We sell gadgets online, and our customers keep asking for a small foldable camera quadcopter that goes in a coat pocket and sends live video to a phone. It's for beginners aged 14 and up, indoors or in a calm garden. I'm planning on 200,000 a year. Factory cost should stay under 13 dollars including the battery, so please design for that from the start.

Folded, with the battery in, it has to fit a space of 145 x 105 x 60 mm in our carton, and it should open by hand without tools. Keep it below 130 g ready to fly. I want six minutes in the air per charge. The electrical rating is fixed at 3.7 V and 18 W in flight. The battery must come out by hand and recharge from any 5 V USB port within three hours. The user should be able to aim the camera by hand anywhere from level to straight down, and it has to stay there.

Returns are what kill us on this sort of product. Beginners fly into walls, so a customer must be able to change a broken blade at home with one small screwdriver, and a knock on a rotor shouldn't mean a new aircraft. If a rotor is blocked by a curtain or a finger, it has to stop by itself within a second. The boxed product must also survive a 1 m drop onto a hard floor, because couriers will do that to it.

**Design reasoning**

## What the carton and six minutes ask for

I design for 100 g in flight, which leaves room below 130 g. Each rotor then lifts 0.1 x 9.81 / 4 = 0.245 N. Six minutes at 18 W takes 1.8 Wh. A 3.7 V, 0.6 Ah pouch cell holds 2.2 Wh, so the flight uses 81% of it.

Large rotors save power. Ideal hovering power for 0.245 N is about 0.77 W with a 115 mm rotor and about 1.5 W with a 60 mm one. I take 115 mm. Open, the aircraft then measures 275 x 248 mm over the rotor discs, so the arms must fold.

## Two storeys of arms

| Choice | Option | Result |
|---|---|---|
| Folding | All arms at one level, side by side | The outer rotor axis lies 17.6 + 10.6 + 9.3 = 37.5 mm from the centreline and its blades reach 18.8 mm further: 113 mm wide, too wide |
| | Front arms above rear arms | 93 mm wide: chosen |
| Motor | Upright beside a spur gear | Pod at least 16 + 3 + 2 = 21 mm tall, not 13.4; over two storeys the height passes 60 mm |
| | Lying in the arm, with a crown gear | Pod 13.4 mm tall: chosen |
| Drive | 115 mm rotor directly on an 8 mm brushed motor | 3.4 mNm / 0.60 mNm per A = 5.7 A; 5.7² x 0.5 ohm = 16 W of heat in each can |
| | Brushless motors | Four three-phase controllers, against the cost aim |
| | Brushed motor, geared 4.5:1 | 1.65 A and 1.4 W of heat: chosen |

The front arms' undersides stand at 29.8 mm above the floor and the rear ones at 7.5 mm. The rear hubs end at 28.9 mm, and 0.5 mm higher while their arms turn on the hinge's teeth, so they pass under the front arms with 0.4 mm to spare on nominal sizes. Moulding tolerances and the eye's 0.2 mm of play on its post can use that up, so the gap must be worked out with both. The rear arms close first, or the front legs would strike them. The body narrows at the waist to make room for both.

The front legs belong to the front arms' covers. One left-hand and one right-hand arm therefore serve all four corners: two arm moulds, not four.

## Rotor drive

The bought motor is 8 x 16 mm, 59,000 rpm unloaded. An 8-tooth nylon pinion drives a 36-tooth acetal crown gear, module 0.4. At peak the tooth force is only 1.12 mNm / 1.6 mm = 0.7 N. Whether moulded teeth last isn't shown by that: root stress, wear and heat have to be worked out, then proved in a running test.

| At the rotor | mNm |
|---|---|
| Needed to hover, front / rear (estimate, to be tested) | 3.4 / 2.8 |
| Given lastingly: 0.83 x 4.5 x 0.85 | 3.2 |
| Given at the 2 A cap: 1.12 x 4.5 x 0.85 | 4.3 |

The front pair carries more because the camera sits in the nose. It hovers slightly above the motor's lasting rating. At 114 g it would need 3.4 x 1.14 = 3.9 mNm. I lead rotor wash through vents over the can, but the overload stays open: mass, blades or motor must change until the front pair hovers within what its motors give lastingly.

A 1.5 mm steel shaft runs in two sintered bronze bushes, which cost less than ball bearings. The upper bush takes axial load both ways, with 0.1 mm of end play.

Each blade swings up to 100° either way on its own pivot, so it gives when it hits something. Centrifugal force holds it out in flight. One screw in the middle of the hub plate frees both blades.

## A hinge that holds and gives way

A separate latch would add pieces and could break in a crash. Instead, three ramped teeth under each arm's eye sit in notches round a post of the lower shell. A spring presses them home with 22 N. The arm turns 118° between stops while the notches repeat every 120°, so at both ends the ramps pull it against its stop.

I estimate 75 N·mm to break out, or 75 / 70 = about 1 N at the pod. The rotor's reaction is at most 4.3 N·mm, so flight doesn't unlatch it. A knock in the folding direction can.

The motor leads run round the eye's hub and leave on the inboard side, with a loop for the turn.

## Camera under the nose

The head turns 90° between moulded stops. An O-ring at each side, squeezed from 1.0 to 0.8 mm, is meant to hold the setting. I estimate at least 5 N·mm of friction. Even 15 g at 13 mm would ask for only 1.9 N·mm. What tolerances and the rubber's lasting set leave of the 0.2 mm squeeze is still to be worked out. A 24-way ribbon leaves through a slot that stays open over the whole travel.

## Battery and boards

The pack slides in at the tail and latches in a window of the keel. It carries its own charger: 0.6 Ah at 0.3 A takes two hours plus the final taper. Three contacts for each pole, at 3 A each, carry 9 A against an 8.5 A peak, but only if they share it almost evenly. Unless their resistances prove that, the connector needs a higher rating.

The flight board lies on a partition above the pack, and the video board in the belly tray. Each motor has a shunt. If one stays at the 2 A cap for 0.5 s below half duty, all four stop.

## Materials and processes at 200,000 a year

| Pieces | Material | Process |
|---|---|---|
| Shells, nose panel, button, partition, arms, covers, hub plates, camera tray, clamp and housings, battery case and lid | ABS | Injection moulding |
| Tail window, camera face | PC | Injection moulding |
| Blades | PP | Injection moulding |
| Hubs, pinions | PA6 | Injection moulding |
| Crown gears | Acetal | Injection moulding |
| Rotor shafts | Stainless steel 304 | Headed, knurled, tumbled |
| Hinge springs | Spring steel, 0.8 mm wire | Coiled, zinc plated |
| Boards | FR4 | Etched, soldered |
| Motor and barometer pads | Foam | Die cutting |
| Motors, bushes, cell, cameras, connectors, lamps, O-rings, screws | – | Bought |

Moulding asks for even walls, 1.0 to 1.1 mm on the main skins, and for draft: about 1° on skins, 0.6° on ribs, 0.8° on bosses. The arms are channels open below, so they leave a plain two-part mould.

## Assembly and repair

Each arm is built first: bush, gear and shaft, motor, cover, then the hub pressed on. The nose panel, camera tray, partition and flight board go into the lower shell. The arms drop onto their greased posts, rear pair first, and are plugged in. Springs and upper shell follow, and six screws from below close the body. Blades and battery go on last.

Those six screws also open it for repair, and an arm comes out whole with its plug.

## Check against the brief

- **Folded size:** met without rotor guards, 127 x 93 x 51 mm with battery in, camera level and blades laid back; 54 mm tall with the longer legs named below.
- **Opens by hand:** met in layout; the force is to be tested. A hinge that loses its grease could need about 200 N·mm.
- **Below 130 g:** to be tested. I design for 100 g; the pieces may add up to about 114 g, before guards.
- **Six minutes at 3.7 V and 18 W:** missed on paper. My hovering estimate is 5.2 A, which at a full 3.7 V would be 19 W. At 114 g it becomes about 5.2 x 1.14^1.5 = 6.3 A, which empties the cell in 5.7 minutes. Mass and blades have to be reworked until it hovers, guards included, on 18 / 3.7 = 4.9 A.
- **Battery out by hand:** met in layout; the pull is to be tested. **Charge within three hours:** to be tested.
- **Camera level to straight down:** missed for now. The head turns 90°, but the aircraft can't take off from its feet at the angles between. Holding and live video are to be tested.
- **Blade change:** met, one screw per rotor. **Knocks on a rotor:** to be tested; the blades swing away.
- **Blocked rotor stops within a second:** to be tested; the limit is set at 0.5 s.
- **1 m boxed drop:** to be tested.
- **13 dollars:** not costed; that needs suppliers' quotes before release. Brushed motors, moulded gears, sintered bushes and shared arm moulds serve it.
- **200,000 a year:** served by moulding nearly all the plastic pieces; mould cavities, cycle times and assembly time are yet to be planned.

Weak spots, each open until what I name for it is done:

- At 100 g the front rotors have only about a quarter more thrust than hovering needs (4.3 / 3.4), and at 114 g only about a tenth, so this is no aircraft for wind, and control in a calm garden isn't shown either. Less mass, better blades or a stronger drive must widen the reserve.
- Between about 21° and 82° of tilt the camera's chin reaches up to 2.3 mm below the feet. Take off and land with it level or fully down. The front legs and the keel's fins must grow by 3 mm, and all above them stand 3 mm higher, so that it can stand at any setting.
- The front blade tips pass about 2 mm above the nose, and about 1 mm when all play is taken up. If a blade can bend further than that in a hard landing, the nose must be lowered there.
- Two of the three front lenses are decoration, so the box mustn't promise three cameras.
- Guarding the rotors is missed, and only pulling the battery isolates everything. Each pod must carry a guard round its blades' outer sweep; how it stows for the carton, what its mass takes from the thin thrust reserve, and how the arm stays open when its guard bumps a wall, have to be worked out.

The model that follows still has bare rotors, short legs, too thirsty a hover and overloaded front motors. I can't release it until all four are put right, the guards first.

design.py (build123d, millimetres) builds the pieces and their assembly, and ends with product, the parts list, where each made piece names the folder of its shop programs. Its other words: bodies: what moves as one, the first standing still; joins: how the copies of a body hold; joints: a tree, each at 0 in the pose drawn; stops: copies that meet at the end of a range; couples: gears, screws, belts and cables; followers: pushed along until they touch; springs: their two ends; cables: drawn only; order: each copy with the way it comes from, and how far; show: about six seconds of the product at work; limbs: a latch, tab or flap that bends as part of its piece; yearly: how many are made in a year; spec: the ratings, loads, sizes and flows of such a product; drives: what moves each axis; balances: it walks, flies, swims or balances. Part 1 of 3:

FILE: design.py
"""Folding camera quadcopter with geared brushed drives. +x runs to the tail, -y is the left side."""

import math
from collections import namedtuple
from functools import cache, partial

from build123d import *


# ---- Mouldings and screws
WALL = 1.1  # lower shell, covers and camera head
THIN = 1.0  # upper shell, tray, arms and battery case
DRAFT, RIB_DRAFT, BOSS_DRAFT = 1.0, 0.6, 0.8
Screw = namedtuple("Screw", "d length head head_high pilot clear seat boss")
BODY_SCREW = Screw(1.7, 5, 3.2, 1.4, 1.3, 2.0, 3.6, 4.0)  # thread-forming screws, which lock themselves in their pilots
SMALL_SCREW = Screw(1.4, 4, 2.7, 1.15, 1.1, 1.7, 3.0, 3.2)
LONG_SCREW, HINGE_SCREW = SMALL_SCREW._replace(length=6), BODY_SCREW._replace(length=14)
SCREW_LAND = 1.1  # plastic under a screw's head

# ---- Body
NOSE_X, TAIL_X = -65.2, 44.8
NOSE_SEAM, WAIST_SEAM, TAIL_SEAM = 40.4, 30.0, 18.1
SEAM = [(-80, NOSE_SEAM), (-15.9, NOSE_SEAM), (-14.9, WAIST_SEAM), (7, WAIST_SEAM), (9.5, TAIL_SEAM), (60, TAIL_SEAM)]
ROOF = [(-68, 45.1), (-55, 46.4), (-40, 47.5), (-22, 48.2), (-10, 48.2), (10, 47.4), (28, 46.2), (46, 44.4)]
TAIL_TOP_X, LEDGE_Z = 41.2, 28.7
# x, half width at the seam, height and half width of the top's edge, half width of the chin's underside
NOSE = [(-67, 25.4, 45.2, 22.6, 19.8), (-54, 26.8, 46.5, 22.2, 21.0), (-41, 27.3, 47.4, 21.6, 23.0), (-27, 26.7, 48.1, 20.8, 23.6), (-13, 25.1, 48.2, 19.6, 23.0)]
CHIN_Z = 30.0
SHOULDER = [(-80, 31), (-26.5, 31), (-14, 15.9)]
SPINE = [(-20, 19.0, 45.3), (47, 15.7, 42.8)]  # x, half width at the waist seam, foot of the chamfer
CHAMFER_SLOPE = 0.8
SCOOP = [(23.5, 18.4), (29.5, 13.3, 7), (48, 12.4), (48, 22), (23.5, 22)]  # takes the folded front pods
LUG = [(9.4, 15), (20.5, 25.8, 2.6), (33.8, 25.8, 2.6), (41.3, 15)]
LUG_TOP, LUG_CHAMFER = 26.3, 1.2
HULL = [(-48, 17.6, 15.0), (-16, 18.4, 15.1), (7, 17.6, 15.9), (47, 16.3, 15.4)]  # x, half width at the waist seam and at the bilge
KEEL_Z, BELLY_Z, STEP_Z = 7.8, 15.3, 18.3
BELLY = [(-42, STEP_Z), (-36, STEP_Z), (-34.5, BELLY_Z), (4.1, BELLY_Z)]
PROW_X, INLET_W, INLET_Z = -46.0, 22.0, (19.6, 23.9)
FIN_Y, FIN_ROOT, FIN_TIP = 13.0, (20, 34), (22.5, 33.2)
PORT_X, PORT_Z, PORT_D = -3.0, 32.0, 4.8
WINDOW_W, WINDOW_Z = 13.4, (33.1, 37.4)
BUTTON_X, BUTTON_D, BUTTON_TOP = -13.6, 9.2, 48.2
BUTTON_FLANGE_Z, BUTTON_FLOAT = 45.2, 0.5  # its flange clears the roof by more than the stack under it scatters
BUTTON_STEM_D, BUTTON_GRIP = 5.3, 1.0  # the stem is a cap on the switch's plunger
NOSE_SCREW = (-57.6, 21.3, 35.0)  # x, y, seat of the head
TONGUES = [(-12, -7), (1, 5)]  # locate the upper shell
SHELL_GATE = (24.5, 25.1, NOSE_SEAM - 2.4)  # y from and to, and foot of the gate in the lower shell's front edge
LEAD_HOLE = (-30.9, -10.9)  # for the video lead
BELLY_WINDOW = (-31, -3, -6, 6)  # leads the air from the inlet over the video board

# ---- Nose panel
PANEL_T = 1.8
PANEL_EDGE = [(24.6, CHIN_Z + 0.1, 5.5), (25.8, NOSE_SEAM - 0.6, 12), (25.3, 45.3, 3.8)]
LAMP_Y, LAMP_Z, LAMP_SEAT_X = 18.0, 39.2, -63.1
LAMP_RECESS = [(9, 38.6, 0.8), (12.5, 33.6, 1), (22.6, 33.6, 2.2), (23.4, 43, 2.6), (12, 43, 2)]
EYE_Z, EYE_D = 41.0, 3.8
PANEL_SCREW = (-61.2, 9.0, 35.0)  # end of the boss, y, z

# ---- Arms; an arm's origin is on its rotor's axis, level with its underside, and its x runs to the hinge
HINGE_Y, FRONT_HINGE_X, REAR_HINGE_X = 20.0, -30.5, 27.5
FRONT_SWEEP, REAR_SWEEP, FOLD = 27, 30, 118
FRONT_ARM_Z, REAR_ARM_Z = 29.8, 7.5
ARM_L, EYE_OFFSET, ARM_W, ARM_H = 70.0, 5.0, 10.6, 12.0
ROOT_Z = (3.4, 9.9)
UNDER_RAMP, TOP_RAMP = (47.8, 52.4), (52.0, 53.6)
EYE = (ARM_L, -EYE_OFFSET)
EYE_R, EYE_HUB_R, POST_D, EYE_PLAY = 5.4, 3.3, 4.1, 0.2
POST_PROUD, POST_DRAFT, HINGE_LAND = 1.5, 0.6, 1.6  # over the eye, to hold the spring until the shells close; plastic over the screw's head
NECK_FLANK = [(62, ARM_W / 2, 8), (69.2, 0.5, 2)]
NECK_X, NECK_WALL = 54.0, 2.1  # the walls thicken toward the eye
# Three teeth under each eye sit in three notches round its post, and a spring presses their ramps so that the arm lies against its stop, open or folded.
# Notches, post and the top of the eye get a dab of silicone grease at assembly.
# About 75 N mm (1 N at the pod) lift the arm out, 20 N mm swing it on, and the ramps pull it home
DETENT_ANGLES, DETENT_TIP, DETENT_RAMP = (90, 210, 330), 12, 15  # degrees: places, half a tooth's tip, the turn that lifts it out
DETENT_LIFT, DETENT_GAP, ARM_FLOAT = 0.5, 0.1, 0.7  # the lift; room under the eye and under a tooth; room over the arm
SPRING_D, SPRING_WIRE, SPRING_COILS, SPRING_FREE, SPRING_FITTED = 6.0, 0.8, 3, 8.1, 5.8  # 22 N, and 27 N when lifted
LEAD_SLIT, LEAD_WAY_Z = 325, 7.0  # the motor's leads run round the eye's hub under this height, and leave on the side that stays inboard
POD_R, POD_TOP, POD_SEAM, POD_SEAM_X = 9.3, 13.4, 6.8, -2.5
POD_WELL_D, POD_BEAD = 6.4, (7.0, 5.3, 2.5)  # round the hub's stub; x, y and diameter of the beads between pod and arm
POD_LOBE = [(-1, 8.9), (-8.9, 6.2, 6), (-10.9, 0, 9)]
SHOE = [(POD_SEAM_X - 0.1, 9.1), (-11.2, 7.3, 6), (-12.9, 0, 10)]
VENTS = [(12.3 + 4.9 * k, side * 2.3) for k in range(3) for side in (-1, 1)]
EAR_X, EAR_Y, EAR_D, EAR_H, EAR_BOSS_TOP = 10.4, 6.5, 3.7, 3.7, 8.6
COVER_SCREW_X, COVER_RIM_H, OUTLETS = 42.0, 3.4, (29.0, 31.4, 33.8)
COVER_SCREW_SEAT = 1.3  # the ears end over the screws' heads and don't ring them
LEG_TOP = [(-1.8, 6, 0.6), (-7.6, 6, 3.5), (-9.9, 0, 4)]
LEG_FOOT = [(-2.3, 3.2, 0.5), (-5.1, 3.2, 1.6), (-5.9, 0, 2.5)]
LEG_GUSSET = (-11.6, 4.0, 1.3)  # x of its nose, height, width
STUD_X, STUD_H, COVER_BOSS_H = 5.6, 2.4, 1.6

# ---- Rotor drive
MOTOR_D, MOTOR_L, MOTOR_SHAFT_D, MOTOR_SHAFT_OUT = 8.0, 16.0, 1.0, 5.0
MOTOR_X, MOTOR_Z = 9.6, 6.15
MOTOR_RPM = 59000
CRADLES, SADDLES = (14.75, 24.3), (11.0, 24.3)  # the can lies between the arm's cradles and the cover's saddles; the front saddle joins the two screwed ears
MOTOR_PAD = (8.0, 5.0, 1.5)  # foam, squeezed 0.45, which takes up the play and keeps the can from turning
MODULE, PINION_TEETH, CROWN_TEETH, PINION_SHIFT = 0.4, 8, 36, 0.5
PINION_BACKLASH, CROWN_BACKLASH = 0.04, 0.08  # together they would close after 0.11 of drop
PINION_TIP_R, PINION_ROOT_R, PINION_L, PINION_X = 2.08, 1.25, 3.0, 8.7
CROWN_R, CROWN_WEB, CROWN_HUB_D, TIP_CLEARANCE = (6.8, 7.65), 0.9, 3.4, 0.15
RATIO = CROWN_TEETH / PINION_TEETH
SHAFT_D, SHAFT_Z, SHAFT_CHAMFER = 1.5, (-1.1, 15.5), 0.3
SPIGOT_D = 1.4  # the hub's seat, whose knurl passes through the upper bush
BUSH_D, BUSH_L, BUSH_FLANGE_D, BUSH_FLANGE_T = 3.0, 2.5, 4.0, 0.5
BUSH_SEATS = (1.5, 10.1)
BUSH_TOP = BUSH_SEATS[1] + BUSH_L - BUSH_FLANGE_T
# The upper bush holds the rotor both ways: thrust lifts the gear against its flange, and weight or a push sets the hub down on its end before the teeth bottom.
# The hub is pressed on against a feeler of 0.1, so that no moulded size counts in this play.
END_PLAY = (0.07, 0.03)  # under the hub and over the gear
CROWN_HUB_Z = (BUSH_SEATS[0] + BUSH_FLANGE_T + 0.4, BUSH_SEATS[1] - BUSH_FLANGE_T - END_PLAY[1])

# ---- Rotor; z from the underside of the hub's plate
HUB_Z, HUB_L, HUB_W, HUB_T, HUB_COLUMN_D = 16.4, 18.8, 7.0, 1.4, 4.5
HUB_STUB = HUB_Z - BUSH_TOP - END_PLAY[0]
HUB_BORE_TOP = SHAFT_Z[1] + 0.2 - HUB_Z
PIVOT_X, PIVOT_D, PIVOT_BOSS_D, PIVOT_BOSS_H = 6.2, 3.3, 3.9, 1.4
PIVOT_BORE, PIVOT_PEG_D, PIVOT_PEG_L = 1.45, 1.3, 1.5  # the plate's pegs stand in the hollow pivots
BLADE_EYE_D, BLADE_EYE_H, BLADE_PLAY, BLADE_SWING = 6.4, 2.2, 0.15, 100
PLATE_Z, PLATE_T = HUB_T + BLADE_EYE_H + BLADE_PLAY, 1.25
HUB_SCREW_Z = PLATE_Z + PLATE_T - SMALL_SCREW.head_high  # one screw from above frees the plate for a change of blades; the hub stays on its shaft
COLUMN_TOP = HUB_SCREW_Z - THIN
ROTOR_R = 57.4
# radius, y of the leading and trailing edge, their heights over the eye's underside, thickness
BLADE = [(7.6, 2.5, -2.5, 1.2, 1.1, 1.7), (10, 3.3, -3.8, 1.45, 0.6, 1.5), (13, 4.1, -5.9, 1.9, -0.7, 1.3), (16, 4.5, -7.7, 2.15, -1.7, 1.2),
         (19.5, 4.5, -8.3, 2.2, -2.0, 1.15), (24, 4.2, -7.9, 2.05, -1.85, 1.1), (30, 3.8, -7.2, 1.85, -1.5, 1.05), (37, 3.5, -6.4, 1.65, -1.05, 1.0),
         (44, 3.1, -5.6, 1.5, -0.55, 1.0), (51, 2.8, -4.7, 1.35, -0.1, 0.95), (58, 2.4, -3.9, 1.3, 0.4, 0.95)]
BLADE_CAMBER = 0.05
BLADE_EDGE = 0.8  # blunt enough to fill

# ---- Camera; the head's origin is on its tilt axis
TILT_X, TILT_Z, TILT = -61.5, 14.7, 90
HEAD_SIDE = [(-13.5, 12.1), (-13.3, -10.6), (-4, -11.7, 25), (8.5, -11.5, 4), (8.5, 12.1, 4)]
HEAD_ROWS = [(-14, 11.6, 8.0, 7.1), (-8, 11.9, 10.9, 9.8), (-2, 11.9, 11.8, 11.5), (4, 11.9, 11.9, 11.8), (10, 11.9, 11.9, 11.8)]  # x, half widths at brow, waist and jaw
FACE = [(8.6, 10.8), (10.5, 8.7), (7.2, -1), (6.4, -8.6), (5.4, -9.5)]
FACE_X, FACE_T = -12.2, 1.1
LENS_Z, DUMMY_LENS = -3.7, (5.0, 6.8)
HEAD_BOSS_R, HEAD_BOSS_Y = 8.6, 12.5
TRUNNION_D, TRUNNION_Y, STOP_Y = 5.0, 14.0, 15.5
RING_CORD, RING_SINK = 1.0, 0.6  # O-ring 5 x 1
RIBBON_WAY = 6.8  # the camera's ribbon is 6 wide, and spreads to 12.5 at its socket
HEAD_PINS = [(5.9, 9.5), (-4.2, -9.4)]
CHEEK_Y = 12.7
CHEEK_STEPS = [(8.8, 16.6), (7.1, 17.5), (4.9, 18.5)]  # radius, outer face
CHEEK_ARM_H = 4.7
TRAY_X, TRAY_W, TRAY_Z = (-47.8, 3.6), 32.0, 4.8  # the rear seam leaves room for the scar of the gate
CLAMP_END_X = -42.3
CLAMP_SCREWS = [(-68.2, 14.4, 3.0), (-45.0, 11.0, 1.5)]  # x, y, seat of the head over the tilt axis
CLAMP_PEG, PEG_D, PEG_L = (-65.8, 15.6), 1.3, 2.0
TRAY_SCREWS, TRAY_BOSS_Z = [(-38.6, 11.2), (0.0, 11.2)], 11.0
FLOW_X = -25.0

# ---- Battery and its bay
CASE_X, CASE_W, CASE_Z = (-21.0, 43.1), 24.0, (16.4, 26.8)
CASE_CORNER, CASE_EDGE = 1.5, 0.6  # chamfers on the pack's nose
CAP_W, CAP_Z, CAP_X, TAB_W = 28.6, (15.3, 27.1), 45.0, 15.6
# A fingertip in the keel's window presses the latch's ribbed head in, and draws the pack back by the ridge behind the ribs
LATCH_X, LATCH_Z, LATCH_W, BARB_L, BARB_Y = 18.0, (9.6, 11.4), 8.0, 6.0, (6.4, 7.7)
LATCH_GRIP, LATCH_PLAY = 0.9, 0.5
FINGER_X, LATCH_RIBS = (11.5, 37.0), (18.6, 20.4)
CELL, CELL_X = (42.0, 20.0, 7.5), 0.8  # pouch 752042
PITCH, CONTACTS = 2.54, 6  # standard pin header
CHARGER_X, CHARGER_W, CHARGER_Z, CHARGER_T = (-19.8, -0.6), 21.0, 19.0, 0.8
CONTACT_Z = CHARGER_Z + CHARGER_T + PITCH / 2
SOCKET_PINS_X, USB_X, USB_Y = -10.9, -5.5, -11.1
CELL_HOLES = [(-3.4, 1.5), (-3.4, 5.0)]
BAY_X, BAY_ROOF_Z, BAY_PLAY = (-35.5, 24.6), 27.1, 0.3
BAY_END, BAY_MOUTH_X, BAY_TAIL_W = CASE_X[0] - 0.1, CASE_X[1] - 0.4, 21.0  # walls, roof and rails guide the pack from the mouth on
GUIDE_X, GUIDE_Z, GUIDE_FLARE, RAIL_Y = 30.0, 21.5, 2.0, (9.3, 10.5)  # the side guides pass from the partition to the upper shell here
BAY_SCREW = (-24.8, 11.1)
HEADER_X, HEADER_TAIL, HEADER_PIN, HEADER_LIP = BAY_END - 1.3, 4.0, 5.8, 0.7  # its face, and from there to its upright tails and to its tips

# ---- Boards
FLIGHT_BOARD = [(-36, 13.6, 1.5), (25, 13.6, 1.5)]
FLIGHT_Z, FLIGHT_T = 35.0, 0.8
FLIGHT_SCREWS = [(x, side * y) for x, y in ((-33.2, 9.4), (22.3, 10.9)) for side in (-1, 1)]
FLIGHT_RESTS = [(-12.0, -4.5), (-12.0, 4.5)]
MOTOR_SOCKETS = [(-26.6, -10.5), (-26.6, 10.5), (16.0, -10.2), (16.0, 10.2)]
NOSE_SOCKET, VIDEO_SOCKET = (-33.0, 0.0), (-21.9, 0.0)
SIDE_SENSOR_Y, SENSOR_LEADS = 12.0, (-2.7, -0.9, 0.9, 2.7)
BAROMETER, AERIAL_HOLE = (-3.0, -7.0), (23.0, 5.5)
FOAM_W, FOAM_T, FOAM_R = 5.0, 2.0, 1.0
SWITCH_H, SWITCH_TRAVEL, PLUNGER_D = 5.0, 0.25, 3.5
VIDEO_BOARD = [(-35.4, 13.5, 1), (-3.6, 13.5, 1), (-3.6, 7.85, 0.8), (1.9, 7.85, 0.8)]  # the tongue carries the WiFi module's aerial
VIDEO_Z, VIDEO_T = 9.6, 0.8
VIDEO_SCREWS = [(-24.4, 11.0), (-7.0, -11.0)]
VIDEO_RESTS = [(-32.5, -11.5), (-32.5, 11.5), (-7.0, 12.0)]
RIBBON_SOCKET = (-31.4, 1.2)
PH_PIN_OFFSET = 0.55  # a JST PH socket's pins stand off its middle
Connector = namedtuple("Connector", "long wide high plug_high")
MOTOR_PLUG, NOSE_PLUG, VIDEO_PLUG = Connector(5.9, 4.5, 6.0, 7.0), Connector(10.0, 2.9, 4.2, 5.4), Connector(6.0, 2.9, 4.2, 5.4)  # JST PH 2, SH 8 and SH 4

Corner = namedtuple("Corner", "name hand hinge heading z")  # hand 1: clockwise rotor
CORNERS = [Corner("front left", 1, (FRONT_HINGE_X, -HINGE_Y), 90 - FRONT_SWEEP, FRONT_ARM_Z),
           Corner("front right", -1, (FRONT_HINGE_X, HINGE_Y), FRONT_SWEEP - 90, FRONT_ARM_Z),
           Corner("rear left", -1, (REAR_HINGE_X, -HINGE_Y), 90 + REAR_SWEEP, REAR_ARM_Z),
           Corner("rear right", 1, (REAR_HINGE_X, HINGE_Y), -90 - REAR_SWEEP, REAR_ARM_Z)]
SIDES = (-1, 1)
CUT, KEEP = Mode.SUBTRACT, Mode.INTERSECT
SIDE_VIEW = Plane((0, 0, 0), (1, 0, 0), (0, -1, 0))  # sketches in x and z
END_VIEW = Plane.YZ  # sketches in y and z
ON_FLOOR = (Align.CENTER, Align.CENTER, Align.MIN)


# ---- Sketches and features that the mouldings share

def slope(degrees):
    return math.tan(math.radians(degrees))


def polar(r, degrees, centre=(0, 0)):
    return centre[0] + r * math.cos(math.radians(degrees)), centre[1] + r * math.sin(math.radians(degrees))


def along(rows, x, column=1):
    """A column of a table, read between its rows."""
    a, b = next(((a, b) for a, b in zip(rows, rows[1:]) if x <= b[0]), rows[-2:])
    return a[column] + (b[column] - a[column]) * (x - a[0]) / (b[0] - a[0])


def rect(x0, x1, y0, y1, r=0):
    return [(x0, y0, r), (x1, y0, r), (x1, y1, r), (x0, y1, r)]


def flip(corners, side):
    return [(c[0], side * c[1], *c[2:]) for c in corners]


def both(half):
    """A half outline and its mirror image across the first axis."""
    return half + [c for c in flip(half, -1)[::-1] if c[1]]


def across(half):
    """A half outline and its mirror image across the second axis."""
    return half + [(-c[0], *c[1:]) for c in half[::-1] if c[0]]


def pairs(*places):
    return [(p[0], side * p[1]) for p in places for side in SIDES]


def outline(corners, inset=0.0):
    """Sketch through corners (x, y, radius), moved inward by inset."""
    points = [Vector(*c[:2]) for c in corners]
    radii = [c[2] if len(c) > 2 else 0 for c in corners]
    if sum(a.cross(b).Z for a, b in zip(points, points[1:] + points[:1])) < 0:
        points, radii = points[::-1], radii[::-1]
    moved = []
    for before, point, after, r in zip(points[-1:] + points[:-1], points, points[1:] + points[:1], radii):
        a, b = (point - before).normalized(), (after - point).normalized()
        inward = Vector(-a.Y - b.Y, a.X + b.X) / (1 + a.dot(b))
        moved.append((point + inward * inset, r and max(r - math.copysign(1, a.cross(b).Z) * inset, 0.2)))
    with BuildSketch() as shape:
        Polygon(*[(p.X, p.Y) for p, _ in moved], align=None)
        for point, r in moved:
            if r:
                fillet(shape.vertices().sort_by_distance(point)[0], r)
    return shape.face()


def stack(levels, on=Plane.XY, mode=Mode.ADD):
    """Straight loft through levels (height, corners, inset)."""
    loft([on.offset(z) * outline(corners, inset) for z, corners, inset in levels], ruled=True, mode=mode)


def pad(corners, root, tip, draft=DRAFT, inset=0.0, on=Plane.XY, mode=Mode.ADD):
    """A pad, rib or pocket: full size at its root or mouth, leaning in toward its tip."""
    if draft:
        stack([(root, corners, inset), (tip, corners, inset + abs(tip - root) * slope(draft))], on, mode)
    else:
        extrude(on.offset(root) * outline(corners, inset), tip - root, dir=on.z_dir, mode=mode)


def boss(places, d, root, tip, draft=BOSS_DRAFT, on=Plane.XY, mode=Mode.ADD):
    """Round bosses: d at the root, leaning in toward the tip."""
    high = abs(tip - root)
    ends = (d / 2, d / 2 - high * slope(draft))[::1 if tip > root else -1]
    with Locations(*[on.location * Pos(*p[:2], min(root, tip)) for p in places]):
        if draft:
            Cone(*ends, high, align=ON_FLOOR, mode=mode)
        else:
            Cylinder(d / 2, high, align=ON_FLOOR, mode=mode)


def bore(places, d, mouth, floor, draft=0.0, on=Plane.XY):
    boss(places, d, mouth, floor, draft, on, CUT)


def pilot(places, screw, mouth, floor, on=Plane.XY):
    """A cored hole in which the screw forms its own thread."""
    bore(places, screw.pilot + 0.05, mouth, floor, BOSS_DRAFT, on)


def lead_in(places, d, mouth, way, size=0.3, on=Plane.XY):
    """Chamfer at the mouth of a bore that runs on in direction way."""
    bore(places, d + 2 * size + 0.2, mouth - 0.1 * way, mouth + (size + 0.05) * way, 45, on)


def profile(corners, reach=40.0, inset=0.0, mode=KEEP):
    """An outline in x and z, run across the piece."""
    pad(corners, -reach, reach, 0, inset, SIDE_VIEW, mode)


def sector(centre, r, start, end):
    steps = math.ceil((end - start) / 45)
    return [centre, *[polar(r, start + (end - start) * k / steps, centre) for k in range(steps + 1)]]


def arm_place(corner):
    return Pos(*corner.hinge, corner.z) * Rot(0, 0, corner.heading) * Pos(-ARM_L, corner.hand * EYE_OFFSET)


def at_hinge(corner, points, folded=False):
    """Points given from the eye's centre along a clockwise arm, in the aircraft's plan."""
    place = Pos(*corner.hinge) * Rot(0, 0, corner.heading + corner.hand * FOLD * folded)
    return [tuple((place * Pos(x, corner.hand * y)).position)[:2] for x, y in points]


# ---- Body

def nose_section(row, inset, upper):
    x, half, top, top_half, chin_half = row
    half -= inset
    if upper:
        seam = NOSE_SEAM - bool(inset)
        curve = [(half, seam), (half - 0.25, top - 1.2 - 0.8 * inset), (top_half - 1.6 - 0.3 * inset, top + 0.5 - inset)]
    else:
        seam = NOSE_SEAM + bool(inset)
        curve = [(half, seam), (half - 0.3, CHIN_Z + 2.2 + 0.6 * inset), (chin_half - 0.5 * inset, CHIN_Z + inset)]
    other = [(-y, z) for y, z in curve]
    with BuildSketch(END_VIEW.offset(x)) as section:
        with BuildLine():
            Bezier(*curve)
            Line(curve[-1], other[-1])
            Bezier(*other[::-1])
            Line(other[0], curve[0])
        make_face()
    return section.sketch.face()


def roof_sketch(inset):
    """Side view of the upper shell."""
    with BuildSketch() as side:
        with BuildLine():
            top = [(x, z - inset) for x, z in ROOF]
            Spline(*top)
            Polyline(top[-1], (top[-1][0], 10), (top[0][0], 10), top[0])
        make_face()
    return SIDE_VIEW * side.face()


def tail_x(z):
    """The slanted tail face at height z."""
    return along([(LEDGE_Z, TAIL_X - 0.15), (along(ROOF, TAIL_TOP_X), TAIL_TOP_X)], z)


def lug(side, inset, end):
    """The hinge lug from the tail seam to its flat end."""
    way = math.copysign(1, end - TAIL_SEAM)
    corners = flip([(LUG[0][0], 10), *LUG, (LUG[-1][0], 10)], side)
    knee = end - way * (LUG_CHAMFER + 0.6 * inset)
    stack([(TAIL_SEAM - way * bool(inset), corners, inset), (knee, corners, inset + 0.15), (end - way * inset, corners, 0.6 * inset + 0.15 + LUG_CHAMFER)])


@cache
def upper_form(inset=0.0):
    """The upper shell's skin; with an inset, the room inside it, open below and at the nose."""
    with BuildPart() as nose:
        loft([nose_section(row, inset, True) for row in NOSE])
        stack([(37, both(SHOULDER), inset), (45 - 0.5 * inset, both(SHOULDER), inset + 0.15), (50 - 0.5 * inset, both(SHOULDER), inset + 3.8)], mode=KEEP)
    with BuildPart() as form:
        stack([(x, across([(half + 15 * slope(DRAFT), WAIST_SEAM - 15), (half - (foot - WAIST_SEAM) * slope(DRAFT), foot), (half - 7, foot + 6.7 * CHAMFER_SLOPE)]), inset)
               for x, half, foot in SPINE], END_VIEW)
        if not inset:
            profile([*SEAM, (60, 60), (-80, 60)])
        for side in SIDES:
            pad(flip(SCOOP, side), LEDGE_Z - inset, 52, -DRAFT, -inset, mode=CUT)
            lug(side, inset, LUG_TOP)
        add(nose.part)
        extrude(roof_sketch(inset), 40, both=True, mode=KEEP)
        front = [(-75, 55), (-75, 9)] if inset else [(NOSE_X + 0.17, 55), (NOSE_X - 0.33, 9)]
        profile([*front, (TAIL_X + 0.15, 9), (tail_x(LEDGE_Z), LEDGE_Z), (tail_x(55), 55)], inset=inset)  # rear edge upright
    return form.part


@cache
def lower_form(inset=0.0):
    """The lower shell's skin; with an inset, the room inside it, open above and at the nose."""
    with BuildPart() as chin:
        loft([nose_section(row, inset, False) for row in NOSE])
        pad(both(SHOULDER), NOSE_SEAM + 2, CHIN_Z - 1, inset=inset - 2 * slope(DRAFT), mode=KEEP)
        if not inset:
            profile([(NOSE_X - 0.06, 45), (NOSE_X + 0.16, 25), (0, 25), (0, 45)])
    with BuildPart() as form:
        stack([(x, across([(bilge - 1.3, KEEL_Z), (bilge, KEEL_Z + 1.3), (half, WAIST_SEAM + 0.5), (half + 0.25, 44)]), inset) for x, half, bilge in HULL], END_VIEW)
        profile([(PROW_X - 0.3, 50), (PROW_X, CHIN_Z + 0.3), *BELLY, (4.4, 5), (TAIL_X - 0.95, 5), (TAIL_X + 2.05, 50)], inset=inset)
        add(chin.part)
        if not inset:
            profile([*SEAM, (60, 0), (-80, 0)])
        for side in SIDES:
            lug(side, inset, KEEL_Z)
    return form.part


def detent_teeth(tip, depth, place=list, slack=0.0, mode=Mode.ADD):
    """The detent's three teeth from their tips at height tip, or with slack its notches. Their ramps are helical, and bear over their whole width."""
    for angle in DETENT_ANGLES:
        halves = [(z, DETENT_TIP + slack + (z - tip) * DETENT_RAMP / DETENT_LIFT) for z in (tip - depth, tip + DETENT_LIFT + 2 * DETENT_GAP)]
        stack([(z, place([polar(r, angle - slack + way * half) for r, way in ((1.6, -1), (4.4, -1), (4.4, 1), (1.6, 1))]), 0) for z, half in halves], mode=mode)


def hinge_seat(corner):
    return corner.z + ROOT_Z[0] - DETENT_GAP


def post_end(corner):
    return corner.z + ROOT_Z[1] + POST_PROUD


def arm_flanks():
    """Where the two sides of an arm's root lie, from its eye."""
    half = ARM_W / 2 - ROOT_Z[0] * slope(DRAFT) + 0.03
    return EYE_OFFSET + half, EYE_OFFSET - half


def arm_pockets(mode=CUT):
    """The pockets' ends stop the arms, open and folded."""
    outer, inner = arm_flanks()
    neck = [(x - ARM_L, y + outer - ARM_W / 2) for x, y, _ in NECK_FLANK]
    for corner in CORNERS:
        pocket = at_hinge(corner, [(-24, outer), *neck, (0, 2)]) + at_hinge(corner, [(0, -2), (-9, inner), (-18, inner), (-14, 18)], True)
        pad(pocket, corner.z + ROOT_Z[0] - 0.15, corner.z + ROOT_Z[1] + 1, -RIB_DRAFT, mode=mode)


def side_port(side, mode=CUT):
    boss([(PORT_X, PORT_Z)], PORT_D, -side * 15.5, -side * 45, 0, SIDE_VIEW, mode)


def tail_opening(mode=CUT):
    pad(rect(-WINDOW_W / 2, WINDOW_W / 2, *WINDOW_Z, 0.3), 40, 60, 0, on=END_VIEW, mode=mode)


def battery_opening(root, tip, mode=CUT):
    pad(rect(TAIL_X - 3, TAIL_X + 3, -CAP_W / 2 - 0.3, CAP_W / 2 + 0.3), root, tip, RIB_DRAFT, mode=mode)


def tab_opening(mode=CUT):
    pad(rect(CASE_X[1] - 0.3, TAIL_X + 3, -TAB_W / 2 - 0.3, TAB_W / 2 + 0.3), CAP_Z[0], KEEL_Z - 0.1, RIB_DRAFT, mode=mode)


def make_upper_shell():
    with BuildPart() as inside:
        for corner in CORNERS:
            top = 49 if corner.z == FRONT_ARM_Z else LUG_TOP
            with BuildPart():  # meets the lower shell's post inside the spring
                boss([corner.hinge], BODY_SCREW.boss + 0.1, top, post_end(corner))
                chamfer(edges().group_by(Axis.Z)[0], 0.3)
            for angle in range(0, 360, 90):  # gussets, on whose ends the spring seats
                pad(at_hinge(corner, [polar(r, angle + turn) for r, turn in ((1.2, -28), (3.1, -10.5), (3.1, 10.5), (1.2, 28))]), top, corner.z + ROOT_Z[1] + SPRING_FITTED, RIB_DRAFT)
        y = CASE_W / 2 + BAY_PLAY
        for side in SIDES:  # the battery's side guides, flared at the mouth
            guide = [(GUIDE_X, y), (BAY_MOUTH_X - 3.5, y), (BAY_MOUTH_X, y + GUIDE_FLARE), (BAY_MOUTH_X, y + 4), (BAY_MOUTH_X - 1.5, y + 4), (BAY_MOUTH_X - 1.5, y + 2.4), (BAY_MOUTH_X - 3.8, y + 1.1), (GUIDE_X, y + 1.1)]
            pad(flip(guide, side), LEDGE_Z - THIN + 0.2, GUIDE_Z, RIB_DRAFT)
        boss(pairs(NOSE_SCREW), BODY_SCREW.boss + 0.3, 48, NOSE_SCREW[2] + SCREW_LAND)
        boss([(BUTTON_X, 0)], BUTTON_D + 2.5, 49, BUTTON_FLANGE_Z + BUTTON_FLOAT)
        add(upper_form(THIN / 2) + Pos(-40, 0, 35) * Box(50, 48, 10), mode=KEEP)
    with BuildPart() as shell:
        add(upper_form())
        add(upper_form(THIN), mode=CUT)
        add(inside.part)
        for corner in CORNERS:
            pilot([corner.hinge], HINGE_SCREW, post_end(corner), post_end(corner) + 5.4)
        pilot(pairs(NOSE_SCREW), BODY_SCREW, NOSE_SCREW[2] + SCREW_LAND, NOSE_SCREW[2] + 8)
        bore([(BUTTON_X, 0)], BUTTON_D + 0.4, 50, 44)
        lead_in([(BUTTON_X, 0)], BUTTON_D + 0.4, BUTTON_FLANGE_Z + BUTTON_FLOAT, 1)
        battery_opening(TAIL_SEAM - 1, CAP_Z[1] + 0.25)
        for side in SIDES:
            side_port(side)
        tail_opening()
    return shell.part


def make_lower_shell():
    floor = BELLY_Z + WALL
    outer, inner = arm_flanks()
    with BuildPart() as inside:
        for corner in CORNERS:
            front = corner.z == FRONT_ARM_Z
            root, top = (CHIN_Z, NOSE_SEAM - 0.1) if front else (KEEL_Z, TAIL_SEAM - 0.1)
            boss([corner.hinge], 2 * EYE_HUB_R + 0.3, root - 7 * front, hinge_seat(corner))
            detent_teeth(hinge_seat(corner) - DETENT_LIFT, DETENT_GAP, partial(at_hinge, corner), (360 / len(DETENT_ANGLES) - FOLD) / 2, CUT)
            pad(at_hinge(corner, [(-20, outer), (-8, outer), (-8, outer + 1.4), (-20, outer + 1.4)]), root, top, RIB_DRAFT)
            pad(at_hinge(corner, [(-20, inner), (-9, inner), (-9, inner - 1.6), (-20, inner - 1.6)], True), root - 10 * front, top, RIB_DRAFT)
        boss(pairs(NOSE_SCREW), BODY_SCREW.seat + 2.5, CHIN_Z, NOSE_SCREW[2] + SCREW_LAND + 0.6)
        boss(pairs(BAY_SCREW), BODY_SCREW.boss + 0.2, BELLY_Z, BAY_ROOF_Z)
        for side in SIDES:
            x, y, z = PANEL_SCREW
            pad(flip(rect(x - 0.05, x + SCREW_LAND + 0.06, y - 3.2, y + 3.2), side), CHIN_Z, z + 2.6, RIB_DRAFT)
            with BuildPart():  # battery rail, with a ramp at the mouth
                pad(flip(rect(4, BAY_MOUTH_X + 1.5, *RAIL_Y), side), KEEL_Z, floor + 1, RIB_DRAFT)
                profile([(0, 0), (0, floor), (BAY_MOUTH_X - 3.5, floor), (BAY_MOUTH_X, CAP_Z[0] - 0.5), (50, CAP_Z[0] - 0.5), (50, 0)])
            for x0, x1 in TONGUES:
                y0, y1 = (along(SPINE, x) - THIN - 0.15 for x in (x0, x1))
                pad(flip([(x0, y0 - 1.25), (x1, y1 - 1.25), (x1, y1 + 0.12), (x0, y0 + 0.12)], side), 20, WAIST_SEAM + 1.4, RIB_DRAFT)
        add(lower_form(WALL / 2), mode=KEEP)
    with BuildPart() as shell:
        add(lower_form())
        add(lower_form(WALL), mode=CUT)
        arm_pockets()
        add(inside.part)
        for corner in CORNERS:
            with BuildPart():  # the arm's post
                boss([corner.hinge], POST_D, hinge_seat(corner) - THIN, post_end(corner), POST_DRAFT)
                chamfer(edges().group_by(Axis.Z)[-1], 0.3)
            bore([corner.hinge], HINGE_SCREW.clear + 0.1, hinge_seat(corner) - HINGE_LAND, post_end(corner), POST_DRAFT)
            bore([corner.hinge], HINGE_SCREW.seat, corner.z - 1, hinge_seat(corner) - HINGE_LAND, BOSS_DRAFT)
        bore(pairs(NOSE_SCREW), BODY_SCREW.seat + 0.1, CHIN_Z - 1, NOSE_SCREW[2], BOSS_DRAFT)
        bore(pairs(NOSE_SCREW), BODY_SCREW.clear, CHIN_Z, NOSE_SEAM)
        bore(pairs(NOSE_SCREW), BODY_SCREW.boss + 0.15, NOSE_SEAM, NOSE_SCREW[2] + SCREW_LAND)
        pilot(pairs(BAY_SCREW), BODY_SCREW, BAY_ROOF_Z, BAY_ROOF_Z - 8)
        for side in SIDES:
            x, y, z = PANEL_SCREW
            pad(flip(rect(x - 1, x + 2, y - 1, y + 1), side), z + 3, z - 1, RIB_DRAFT, mode=CUT)
            fin = [(KEEL_Z + 0.3, *FIN_ROOT, 0.9), (0.9, *FIN_TIP, 0.72), (0.25, FIN_TIP[0] + 0.4, FIN_TIP[1] - 0.3, 0.7), (0, FIN_TIP[0] + 1, FIN_TIP[1] - 0.9, 0.68)]  # level with the legs
            stack([(z, flip(rect(x0, x1, FIN_Y - half, FIN_Y + half, 0.5), side), 0) for z, x0, x1, half in fin])
        for x, y in TRAY_SCREWS:
            under = along(BELLY, x)
            boss(pairs((x, y)), BODY_SCREW.boss + 0.1, under + 0.3, TRAY_BOSS_Z)
            pilot(pairs((x, y)), BODY_SCREW, TRAY_BOSS_Z, under + 0.2)
        pad(rect(LEAD_HOLE[0] - 3.1, LEAD_HOLE[0] + 3.1, LEAD_HOLE[1] - 2.1, LEAD_HOLE[1] + 2.4, 0.8), floor + 0.5, BELLY_Z - 1, mode=CUT)
        pad(rect(*BELLY_WINDOW, 2), floor + 0.5, BELLY_Z - 1, mode=CUT)
        pad(rect(-INLET_W / 2, INLET_W / 2, *INLET_Z), PROW_X, BELLY[0][0] + 1, 0, on=END_VIEW, mode=CUT)  # air inlet behind the camera
        battery_opening(TAIL_SEAM + 1, CAP_Z[0] - 0.25)
        tab_opening()
        # The finger's window; the latch's two barbs catch on its shoulders
        catch, wide, narrow = LATCH_X + BARB_L + LATCH_PLAY, BARB_Y[1] + 0.4, BARB_Y[0] - 0.2
        pad(both([(FINGER_X[0], wide, 4), (catch, wide), (catch, narrow), (FINGER_X[1], narrow, 4)]), KEEL_Z + WALL + 0.1, KEEL_Z - 0.1, mode=CUT)
        for side in SIDES:
            side_port(side)
    return shell.part


def make_nose_panel():
    back, front = NOSE_X - 0.05, NOSE_X - PANEL_T
    with BuildPart() as panel:
        stack([(back, across(PANEL_EDGE), 0), (back - 0.7, across(PANEL_EDGE), 0.15), (front, across(PANEL_EDGE), 1.1)], END_VIEW)
        for side in SIDES:
            pad([(side * y, z, r) for y, z, r in LAMP_RECESS], front - 0.1, front + 0.7, 25, on=END_VIEW, mode=CUT)
        stack([(CHIN_Z - 0.5, both([(front - 1, 6.8), (front + 0.95, 6.2)]), 0), (35.2, both([(front - 1, 8.8), (front - 0.05, 8.2)]), 0)], mode=CUT)
        lamps = [(side * LAMP_Y, LAMP_Z) for side in SIDES]
        boss(lamps, 5.6, front + 0.8, front + 0.1, 15, END_VIEW)
        boss([(0, EYE_Z)], EYE_D + 2.2, front + 0.1, front - 0.3, 30, END_VIEW)
        boss(lamps, 5.4, back - 0.1, LAMP_SEAT_X, DRAFT, END_VIEW)
        x, y, z = PANEL_SCREW
        boss([(-y, z), (y, z)], BODY_SCREW.boss - 0.3, back - 0.1, x, on=END_VIEW)
        pilot([(-y, z), (y, z)], BODY_SCREW, x, x - 4.5, END_VIEW)
        for side in SIDES:  # tabs under the upper shell's roof
            pad(rect(side * 6, side * 14, 42.8, 44.1), back - 0.1, back + 1.6, on=END_VIEW)
        pad(rect(SHELL_GATE[0] - 0.5, SHELL_GATE[1] + 0.05, SHELL_GATE[2] - 0.3, NOSE_SEAM + 0.3), back, back - 0.5, on=END_VIEW, mode=CUT)  # takes the gate's scar
        bore(lamps, 3.1, front - 1, LAMP_SEAT_X + 1, on=END_VIEW)
        bore([(0, EYE_Z)], EYE_D + 0.1, front - 1, back + 1, on=END_VIEW)
    return panel.part


def tail_slab(out, into):
    """Side view of a layer that follows the slanted tail face."""
    return [(tail_x(30) + out, 30), (tail_x(42) + out, 42), (tail_x(42) + into, 42), (tail_x(30) + into, 30)]


def make_tail_window():
    through = THIN * math.hypot(1, tail_x(31) - tail_x(30)) + 0.01
    pane = rect(-WINDOW_W / 2, WINDOW_W / 2, *WINDOW_Z, 0.3)
    with BuildPart() as flange:
        pad(pane, 38, 46, 0, -1.3, END_VIEW)
        profile(tail_slab(-through, -through - 1.0))
    with BuildPart() as window:
        pad(pane, 38, 46, 0, 0.05, END_VIEW)
        profile(tail_slab(-0.1, -through - 0.5))
        add(flange.part)
    return window.part


def make_power_button():
    """Origin on top of the switch's plunger."""
    base = FLIGHT_Z + FLIGHT_T + SWITCH_H
    top, flange = BUTTON_TOP - base, BUTTON_FLANGE_Z - base
    with BuildPart() as symbol:
        boss([(0, 0)], 5.8, top - 0.25, top + 1, 0)
        bore([(0, 0)], 4.6, top - 1, top + 1)
        pad(sector((0, 0), 5, 145, 215), top - 1, top + 1, 0, mode=CUT)
        pad(rect(-3, 0.5, -0.3, 0.3), top - 0.25, top + 1, 0)
    with BuildPart() as button:
        boss([(0, 0)], BUTTON_D, flange, top)
        chamfer(button.edges().group_by(Axis.Z)[-1], 0.25)
        boss([(0, 0)], BUTTON_D + 2.2, flange - THIN, flange)
        bore([(0, 0)], BUTTON_D - 2 * THIN, flange - THIN, top - 1.3, DRAFT)
        boss([(0, 0)], BUTTON_STEM_D + 0.2, top - 1, -BUTTON_GRIP)
        bore([(0, 0)], PLUNGER_D - 0.05, -BUTTON_GRIP, 0)
        lead_in([(0, 0)], PLUNGER_D - 0.05, -BUTTON_GRIP, 1, 0.2)
        bore([(0, 0)], PLUNGER_D - 1, 0, top - 1.3, DRAFT)
        add(symbol.part, mode=CUT)
    return button.part


def roof_lead_in(mode):
    profile([(BAY_MOUTH_X - 2, BAY_ROOF_Z), (BAY_MOUTH_X + 1, BAY_ROOF_Z), (BAY_MOUTH_X + 1, BAY_ROOF_Z + 0.6)], mode=mode)


def make_bay_partition():
    floor, half, top, root = BELLY_Z + WALL, CASE_W / 2 + BAY_PLAY, BAY_ROOF_Z + THIN, BAY_ROOF_Z
    grip, front, back = CONTACTS * PITCH / 2 + 0.08, HEADER_X + 0.05, HEADER_X - PITCH - 0.05
    lip, outer = grip - HEADER_LIP, half + 1.3
    with BuildPart() as bay:
        pad(both([(BAY_X[0], outer + 0.05, 1), (BAY_X[1], outer + 0.05), (BAY_X[1], BAY_TAIL_W / 2, 1), (BAY_MOUTH_X, BAY_TAIL_W / 2, 1)]), root, top)
        pad(rect(BAY_MOUTH_X - 3, BAY_MOUTH_X - 0.02, 0.02 - BAY_TAIL_W / 2, BAY_TAIL_W / 2 - 0.02, 1), top, top + 0.5)
        roof_lead_in(CUT)
        for side in SIDES:
            flare = GUIDE_X - 3
            pad(flip([(front, half), (flare, half), (GUIDE_X - 0.6, half + 0.4), (GUIDE_X - 0.6, outer + 0.4), (flare, outer), (front, outer)], side), root, GUIDE_Z, RIB_DRAFT)
            pad(flip(rect(-2, 3, half, outer), side), root, floor, RIB_DRAFT)  # foot
            pad(flip([(front, lip), (BAY_END, lip), (BAY_END, half), (BAY_END + 2.5, half), (BAY_END + 2.5, outer), (front, outer)], side), root, floor, RIB_DRAFT)  # stops the pack
            # With that wall it forms a groove, which holds the header's end against both the push and the pull of the pack.
            pad(flip([(front + 0.5, grip), (back, grip), (back, lip), (back - 1.25, lip), (back - 1.25, grip + 1.2), (front + 0.5, grip + 1.2)], side), root, CONTACT_Z - PITCH / 2 - 0.5, RIB_DRAFT)
        boss(FLIGHT_SCREWS, SMALL_SCREW.boss + 0.3, top - 0.1, FLIGHT_Z)
        boss(FLIGHT_RESTS, 1.7, top - 0.1, FLIGHT_Z)
        pilot(FLIGHT_SCREWS, SMALL_SCREW, FLIGHT_Z, FLIGHT_Z - 6)
        bore(pairs(BAY_SCREW), BODY_SCREW.clear, root - 1, top + 1)
        pad(rect(back, front, -grip, grip), root, top + 0.1, -25, mode=CUT)  # the header comes down into its grooves with the flight board
        for window in (rect(HEADER_X - HEADER_TAIL - 1.5, -14.5, -lip, lip, 1), rect(-9.5, 3.5, -9.5, 9.5, 2), rect(6, 19.5, -9.5, 9.5, 2), rect(25.5, BAY_MOUTH_X - 4, -7.5, 7.5, 2)):
            pad(window, root, top + 0.1, -DRAFT, mode=CUT)
    return bay.part


# ---- Arms

@cache
def arm_form(inset=0.0):
    """Skin of a clockwise arm; with an inset, the room inside it, open below."""
    half, below = ARM_W / 2, -1.0 * bool(inset)
    if inset:
        plan = [(2, inset - half), (66.5, inset - half), (68.2 - inset / 2, 0.4 - inset), (62 - inset / 2, half - inset, 7), (2, half - inset)]
    else:
        plan = [(2, -half), (63.2, -half, 4), (66.6, -8.7), EYE, (ARM_L, 0.2), *NECK_FLANK[::-1], (2, half)]
    with BuildPart() as form:
        pad(plan, below, ARM_H + 1, inset=below * slope(DRAFT))
        boss([EYE], 2 * (EYE_R - inset), ROOT_Z[0] + below, ARM_H)
        under = [(0, -2), (80, -2)] if inset else [(0, -2), (UNDER_RAMP[0] - 2.7, -2), (UNDER_RAMP[1], ROOT_Z[0]), (80, ROOT_Z[0])]
        lean = inset / 2
        profile([*under, (80, ROOT_Z[1] - inset), (TOP_RAMP[1] - lean, ROOT_Z[1] - inset), (TOP_RAMP[0] - lean, ARM_H - inset), (0, ARM_H - inset)])
        boss([(0, 0)], 2 * (POD_R - inset), below, ARM_H + 0.3 - inset)
        pad(both(POD_LOBE), POD_SEAM + below, ARM_H - 0.1 - inset, inset=inset)
        boss([(0, 0)], 2 * (8.4 - inset), ARM_H - 2, POD_TOP - 0.6 - inset, 3)
        boss([(0, 0)], 2 * (7.9 - inset), POD_TOP - 0.6 - inset, POD_TOP - inset, 40)
    return form.part


def lead_slit(mode):
    """The leads are laid in from below with their plug on, and rise through this."""
    pad([polar(r, LEAD_SLIT + turn, EYE) for r, turn in ((EYE_HUB_R + 0.15, -15), (7, -7.5), (7, 7.5), (EYE_HUB_R + 0.15, 15))], ROOT_Z[0] - 1, ARM_H, RIB_DRAFT, mode=mode)


def pod_well(mode, wider=0.0):
    boss([(0, 0)], POD_WELL_D + wider, POD_TOP + 0.1, BUSH_TOP - 0.1, 15, mode=mode)


def shoe_cut(reach, mode):
    """The room at the pod's outer side that the cover's shoe fills."""
    stack([(-1, rect(-reach, POD_SEAM_X + 0.4, -11.5, 11.5), 0), (POD_SEAM, rect(-reach, POD_SEAM_X - 0.05, -11, 11), 0)], mode=mode)


def ear_notches(mode):
    """The cover's two ears stand in these."""
    for side in SIDES:
        pad(flip(rect(EAR_X - EAR_D / 2 - 0.25, EAR_X + EAR_D / 2 + 0.25, 3.4, 9.5), side), -0.1, EAR_H, 3, mode=mode)


def cradle(x, half, root, tip):
    """A rib across the arm or its cover, hollowed to the motor's can."""
    with BuildPart() as rib:
        pad(rect(x - 0.6, x + 0.6, -half, half), root, tip, RIB_DRAFT)
        bore([(0, MOTOR_Z)], MOTOR_D, x - 1, x + 1, on=END_VIEW)
    return rib.part

@cache
def make_arm_a():
    ears, roof, half = pairs((EAR_X, EAR_Y)), ARM_H - THIN + 0.2, ARM_W / 2 - 0.6
    with BuildPart() as arm:
        add(arm_form())
        boss(ears, SMALL_SCREW.boss, EAR_H, EAR_BOSS_TOP)
        boss(pairs((-8.0, 4.9)), 2.6, POD_SEAM, ARM_H - 1.2, 2)  # ribs for a propeller guard
        boss(pairs(POD_BEAD), POD_BEAD[2], 0, ARM_H - 0.4)
        pad(rect(-12.3, -9.6, -2.3, 2.3, 0.4), POD_SEAM, EAR_H)  # tab that the cover's shoe takes
        add(arm_form(THIN), mode=CUT)
        shoe_cut(9.55, CUT)
        ear_notches(CUT)
        pilot(ears, LONG_SCREW, EAR_H, EAR_H + 4.05)
        for x, y in VENTS:
            pad(rect(x - 1.4, x + 1.4, y - 0.85, y + 0.85, 0.8), ARM_H - 1.5, ARM_H + 0.5, 0, mode=CUT)
        # the inside
        boss([(0, 0)], POD_WELL_D + 2 * THIN - 0.4, POD_TOP - 0.8, BUSH_TOP - 0.1 - THIN, 15)
        boss([(0, 0)], BUSH_D + 2.2, POD_TOP - 0.8, BUSH_SEATS[1])
        pod_well(CUT)
        bore([(0, 0)], BUSH_D - 0.04, BUSH_SEATS[1], POD_TOP)
        lead_in([(0, 0)], BUSH_D - 0.04, BUSH_SEATS[1], 1, 0.2)
        for x in CRADLES:
            add(cradle(x, half, roof, MOTOR_Z + 1.5))
        for x in (MOTOR_X - 1.1, MOTOR_X + MOTOR_L + 0.1):
            pad(rect(x, x + 1, -half, half), roof, MOTOR_Z + 2.6, RIB_DRAFT)
        boss([(COVER_SCREW_X, 0)], SMALL_SCREW.boss + 0.3, roof, EAR_H)
        pilot([(COVER_SCREW_X, 0)], LONG_SCREW, EAR_H, EAR_H + 6)
        with BuildPart():
            room = ARM_W / 2 - NECK_WALL
            for wall in (rect(NECK_X, 65.5, -ARM_W, -room), [(NECK_X, ARM_W), (69, ARM_W), (69, -2.4), (67.9, -3.0), (60.8, room), (NECK_X, room)]):
                pad(wall, ROOT_Z[1] - THIN / 2, ROOT_Z[0], RIB_DRAFT)
            add(arm_form(THIN / 2), mode=KEEP)
        # Spokes from the eye's hub to its rim: the wide one takes the load from the stops, and the leads pass under the short ones.
        for angle, wider, end in ((96, 9, ROOT_Z[0]), (10, 0, ROOT_Z[0]), (195, 0, LEAD_WAY_Z), (260, 0, LEAD_WAY_Z)):
            pad([polar(r, angle + turn, EYE) for r, turn in ((3, -12 - wider), (5, -7.5 - wider), (5, 7.5 + wider), (3, 12 + wider))], ROOT_Z[1] - THIN / 2, end, RIB_DRAFT)
        lead_slit(CUT)
        tips = ROOT_Z[0] - DETENT_GAP - DETENT_LIFT
        with BuildPart():  # the eye's hub, with the detent's teeth
            boss([EYE], 2 * EYE_R, *ROOT_Z, 0)
            detent_teeth(tips, 0, lambda points: [(EYE[0] + x, EYE[1] + y) for x, y in points])
            boss([EYE], 2 * EYE_HUB_R, ROOT_Z[1], tips, POST_DRAFT, mode=KEEP)
        bore([EYE], POST_D + EYE_PLAY, tips, ROOT_Z[1], POST_DRAFT)
    return arm.part


def make_arm_b():
    with BuildPart() as arm:
        add(mirror(make_arm_a(), Plane.XZ, mode=Mode.PRIVATE))
    return arm.part


def arm_cover(leg):
    half, screws = ARM_W / 2 - THIN - 0.15, pairs((EAR_X, EAR_Y)) + [(COVER_SCREW_X, 0)]
    with BuildPart() as shoe:
        pad(both(SHOE), 0, POD_SEAM - 0.05, RIB_DRAFT)
        pad(both([(1, 9.85), *SHOE[1:]]), POD_SEAM + 1, WALL, RIB_DRAFT, WALL, mode=CUT)
        pad(rect(-14, -9.4, -2.5, 2.5), POD_SEAM, EAR_H - 0.15, mode=CUT)
    disc_d = 2 * (POD_R - THIN - 0.15)
    with BuildPart() as rim:  # carries a knock on leg or shoe to the ears, and centres the cover in the pod
        boss([(0, 0)], disc_d - 0.04, WALL - 0.1, COVER_RIM_H)
        bore([(0, 0)], disc_d - 2 * WALL - 0.3, COVER_RIM_H, 0, BOSS_DRAFT)
        pad(rect(-10, POD_SEAM_X - 1.2, -10, 10), 0, COVER_RIM_H, 0, mode=CUT)
        pad(rect(0, 10, -3, 3), 0, COVER_RIM_H, 0, mode=CUT)
        for side in SIDES:
            for link in (rect(POD_SEAM_X - 1.4, POD_SEAM_X - 0.15, 6.0, 8.4), rect(5.9, MOTOR_X - 0.2, 2.8, half - 0.05)):
                pad(flip(link, side), WALL - 0.1, COVER_RIM_H, RIB_DRAFT)
    with BuildPart() as cover:
        boss([(0, 0)], disc_d, WALL, 0)
        add(rim.part)
        profile([(2, 0), (UNDER_RAMP[0], 0), (UNDER_RAMP[1], ROOT_Z[0]), (UNDER_RAMP[1] - 0.1, ROOT_Z[0] + 1.35), (UNDER_RAMP[0] - 0.4, WALL), (2, WALL)], half, mode=Mode.ADD)
        add(shoe.part)
        for side in SIDES:
            x0, x1 = EAR_X - EAR_D / 2, EAR_X + EAR_D / 2
            pad(flip(rect(x0, x1, half - 0.55, EAR_Y - LONG_SCREW.seat / 2), side), 0, EAR_H, RIB_DRAFT)
            pad(flip([(x0, half), (x1, half), (x1, EAR_Y + EAR_D / 2, 1.7), (x0, EAR_Y + EAR_D / 2, 1.7)], side), COVER_SCREW_SEAT, EAR_H, RIB_DRAFT, 0.02)
        boss([(0, 0)], BUSH_D + 2.0, 0.2, -COVER_BOSS_H, 3)
        boss([(STUD_X, 0)], 2.4, 0.2, -STUD_H, 3)
        if leg:
            stack([(0.2, both(LEG_TOP), 0), (-FRONT_ARM_Z, both(LEG_FOOT), 0)])
            nose, high, wide = LEG_GUSSET
            stack([(0.2, rect(nose, -8, -wide / 2, wide / 2), 0), (-high, rect(-8.7, -8, 0.15 - wide / 2, wide / 2 - 0.15), 0)])
            stack([(WALL + 0.1, both(LEG_TOP), WALL), (WALL - FRONT_ARM_Z, both(LEG_FOOT), WALL)], mode=CUT)
        # the inside
        boss([(0, 0)], BUSH_D + 2.2, THIN - 0.1, BUSH_SEATS[0])
        bore([(0, 0)], BUSH_D - 0.04, BUSH_SEATS[0], BUSH_SEATS[0] - BUSH_L + BUSH_FLANGE_T - 0.2)
        lead_in([(0, 0)], BUSH_D - 0.04, BUSH_SEATS[0], -1, 0.2)
        bore([(0, 0)], SHAFT_D + 0.5, 0, -COVER_BOSS_H)
        for x in SADDLES:
            add(cradle(x, half - 0.1, WALL - 0.1, EAR_H - 0.1))
        boss(screws[2:], LONG_SCREW.seat + 1.9, THIN - 0.1, EAR_H)
        bore(screws[2:], LONG_SCREW.seat, -0.1, COVER_SCREW_SEAT)
        bore(screws, SMALL_SCREW.clear, 0, EAR_H)
        for x in OUTLETS:  # the rotor's wash enters at the vents, passes the motor and leaves here
            pad(rect(x - 0.6, x + 0.6, -2.2, 2.2, 0.5), WALL + 0.5, -0.5, 0, mode=CUT)
    return cover.part


def make_leg_cover():
    return arm_cover(True)


def make_pod_cover():
    return arm_cover(False)


# ---- Rotor drive

def pinion_half_angle(r):
    """Half the angle that a pinion tooth fills at radius r."""
    pitch_r, pressure = MODULE * PINION_TEETH / 2, math.radians(20)
    thick = MODULE * (math.pi / 2 + 2 * PINION_SHIFT * math.tan(pressure))
    local = math.acos(min(pitch_r * math.cos(pressure) / r, 1))
    return thick / 2 / pitch_r + math.tan(pressure) - pressure - math.tan(local) + local, local


def make_pinion():
    base_r = MODULE * PINION_TEETH / 2 * math.cos(math.radians(20))
    flank = [(r, math.degrees(pinion_half_angle(r)[0] - PINION_BACKLASH / (MODULE * PINION_TEETH))) for r in (PINION_ROOT_R, base_r, (base_r + PINION_TIP_R) / 2, PINION_TIP_R)]
    with BuildPart() as pinion:
        with BuildSketch():
            with BuildLine():
                for k in range(PINION_TEETH):
                    up, down, after = ([polar(r, (k + step) * 360 / PINION_TEETH + way * a) for r, a in flank] for step, way in ((0, -1), (0, 1), (1, -1)))
                    for edge in (up, down):
                        Line(*edge[:2])
                        ThreePointArc(*edge[1:])
                    Line(up[-1], down[-1])
                    Line(down[0], after[0])
            make_face()
        straight = PINION_X - sum(CROWN_R) / 2
        extrude(amount=straight)
        extrude(pinion.faces().sort_by(Axis.Z)[-1], PINION_L - straight, taper=DRAFT)  # end relief, for a motor that lies a little askew
        bore([(0, 0)], MOTOR_SHAFT_D - 0.03, 0, PINION_L)
        lead_in([(0, 0)], MOTOR_SHAFT_D - 0.03, 0, 1, 0.15)
    return pinion.part


def crown_tooth_section(r):
    """At each radius a crown tooth is the rack that rolls on the pinion there."""
    rolling = r / RATIO
    half_angle, pressure = pinion_half_angle(rolling)
    half = math.pi * r / CROWN_TEETH - rolling * half_angle - CROWN_BACKLASH / 2
    return across([(half + (z - rolling) * math.tan(pressure), z) for z in (PINION_ROOT_R + TIP_CLEARANCE, PINION_TIP_R + TIP_CLEARANCE + 0.01)])


def make_crown_gear():  # origin on the motor's axis
    web = PINION_TIP_R + TIP_CLEARANCE
    low, high = (z - MOTOR_Z for z in CROWN_HUB_Z)
    with BuildPart() as tooth:
        stack([(r, crown_tooth_section(r), 0) for r in CROWN_R], END_VIEW)
    with BuildPart() as gear:
        boss([(0, 0)], 2 * CROWN_R[1] + 0.1, web, web + CROWN_WEB)
        boss([(0, 0)], CROWN_HUB_D, web, low)
        boss([(0, 0)], CROWN_HUB_D, web, high)
        with PolarLocations(0, CROWN_TEETH, 180 / CROWN_TEETH):
            add(tooth.part)
        bore([polar(4.3, 72 * k) for k in range(5)], 3.0, web - 1, web + 2)
        bore([(0, 0)], SHAFT_D - 0.05, low, high)
        lead_in([(0, 0)], SHAFT_D - 0.05, high, -1, 0.2)
    return gear.part


def shaft_profile():
    r, top_r, step, length = SHAFT_D / 2, SPIGOT_D / 2, BUSH_TOP - 0.15 - SHAFT_Z[0], SHAFT_Z[1] - SHAFT_Z[0]
    return [(0, 0), (r - SHAFT_CHAMFER, 0), (r, SHAFT_CHAMFER), (r, step), (top_r, step + 0.2), (top_r, length - 0.2), (top_r - 0.2, length), (0, length)]


def make_rotor_shaft():
    """Drawn plain; it is knurled under the crown gear and under the hub."""
    with BuildPart() as shaft:
        with BuildSketch(Plane.XZ):
            Polygon(*shaft_profile(), align=None)
        revolve(axis=Axis.Z)
    return shaft.part


def make_hub():
    pivots = [(side * PIVOT_X, 0) for side in SIDES]
    with BuildPart() as hub:
        with BuildSketch():
            SlotOverall(HUB_L, HUB_W)
        extrude(amount=HUB_T, taper=DRAFT)
        boss([(0, 0)], HUB_COLUMN_D, HUB_T, COLUMN_TOP)
        boss([(0, 0)], HUB_COLUMN_D, 0, -HUB_STUB)
        boss(pivots, PIVOT_BOSS_D, 0, -PIVOT_BOSS_H, 3)
        boss(pivots, PIVOT_D, HUB_T, PLATE_Z - 0.2, 0)
        boss(pivots, PIVOT_D, PLATE_Z - 0.2, PLATE_Z, 30)
        bore(pivots, PIVOT_BORE, PLATE_Z, 0)
        bore([(0, 0)], SPIGOT_D - 0.04, -HUB_STUB, HUB_BORE_TOP)
        lead_in([(0, 0)], SPIGOT_D - 0.04, -HUB_STUB, 1, 0.2)
        pilot([(0, 0)], SMALL_SCREW, COLUMN_TOP, HUB_BORE_TOP)
    return hub.part
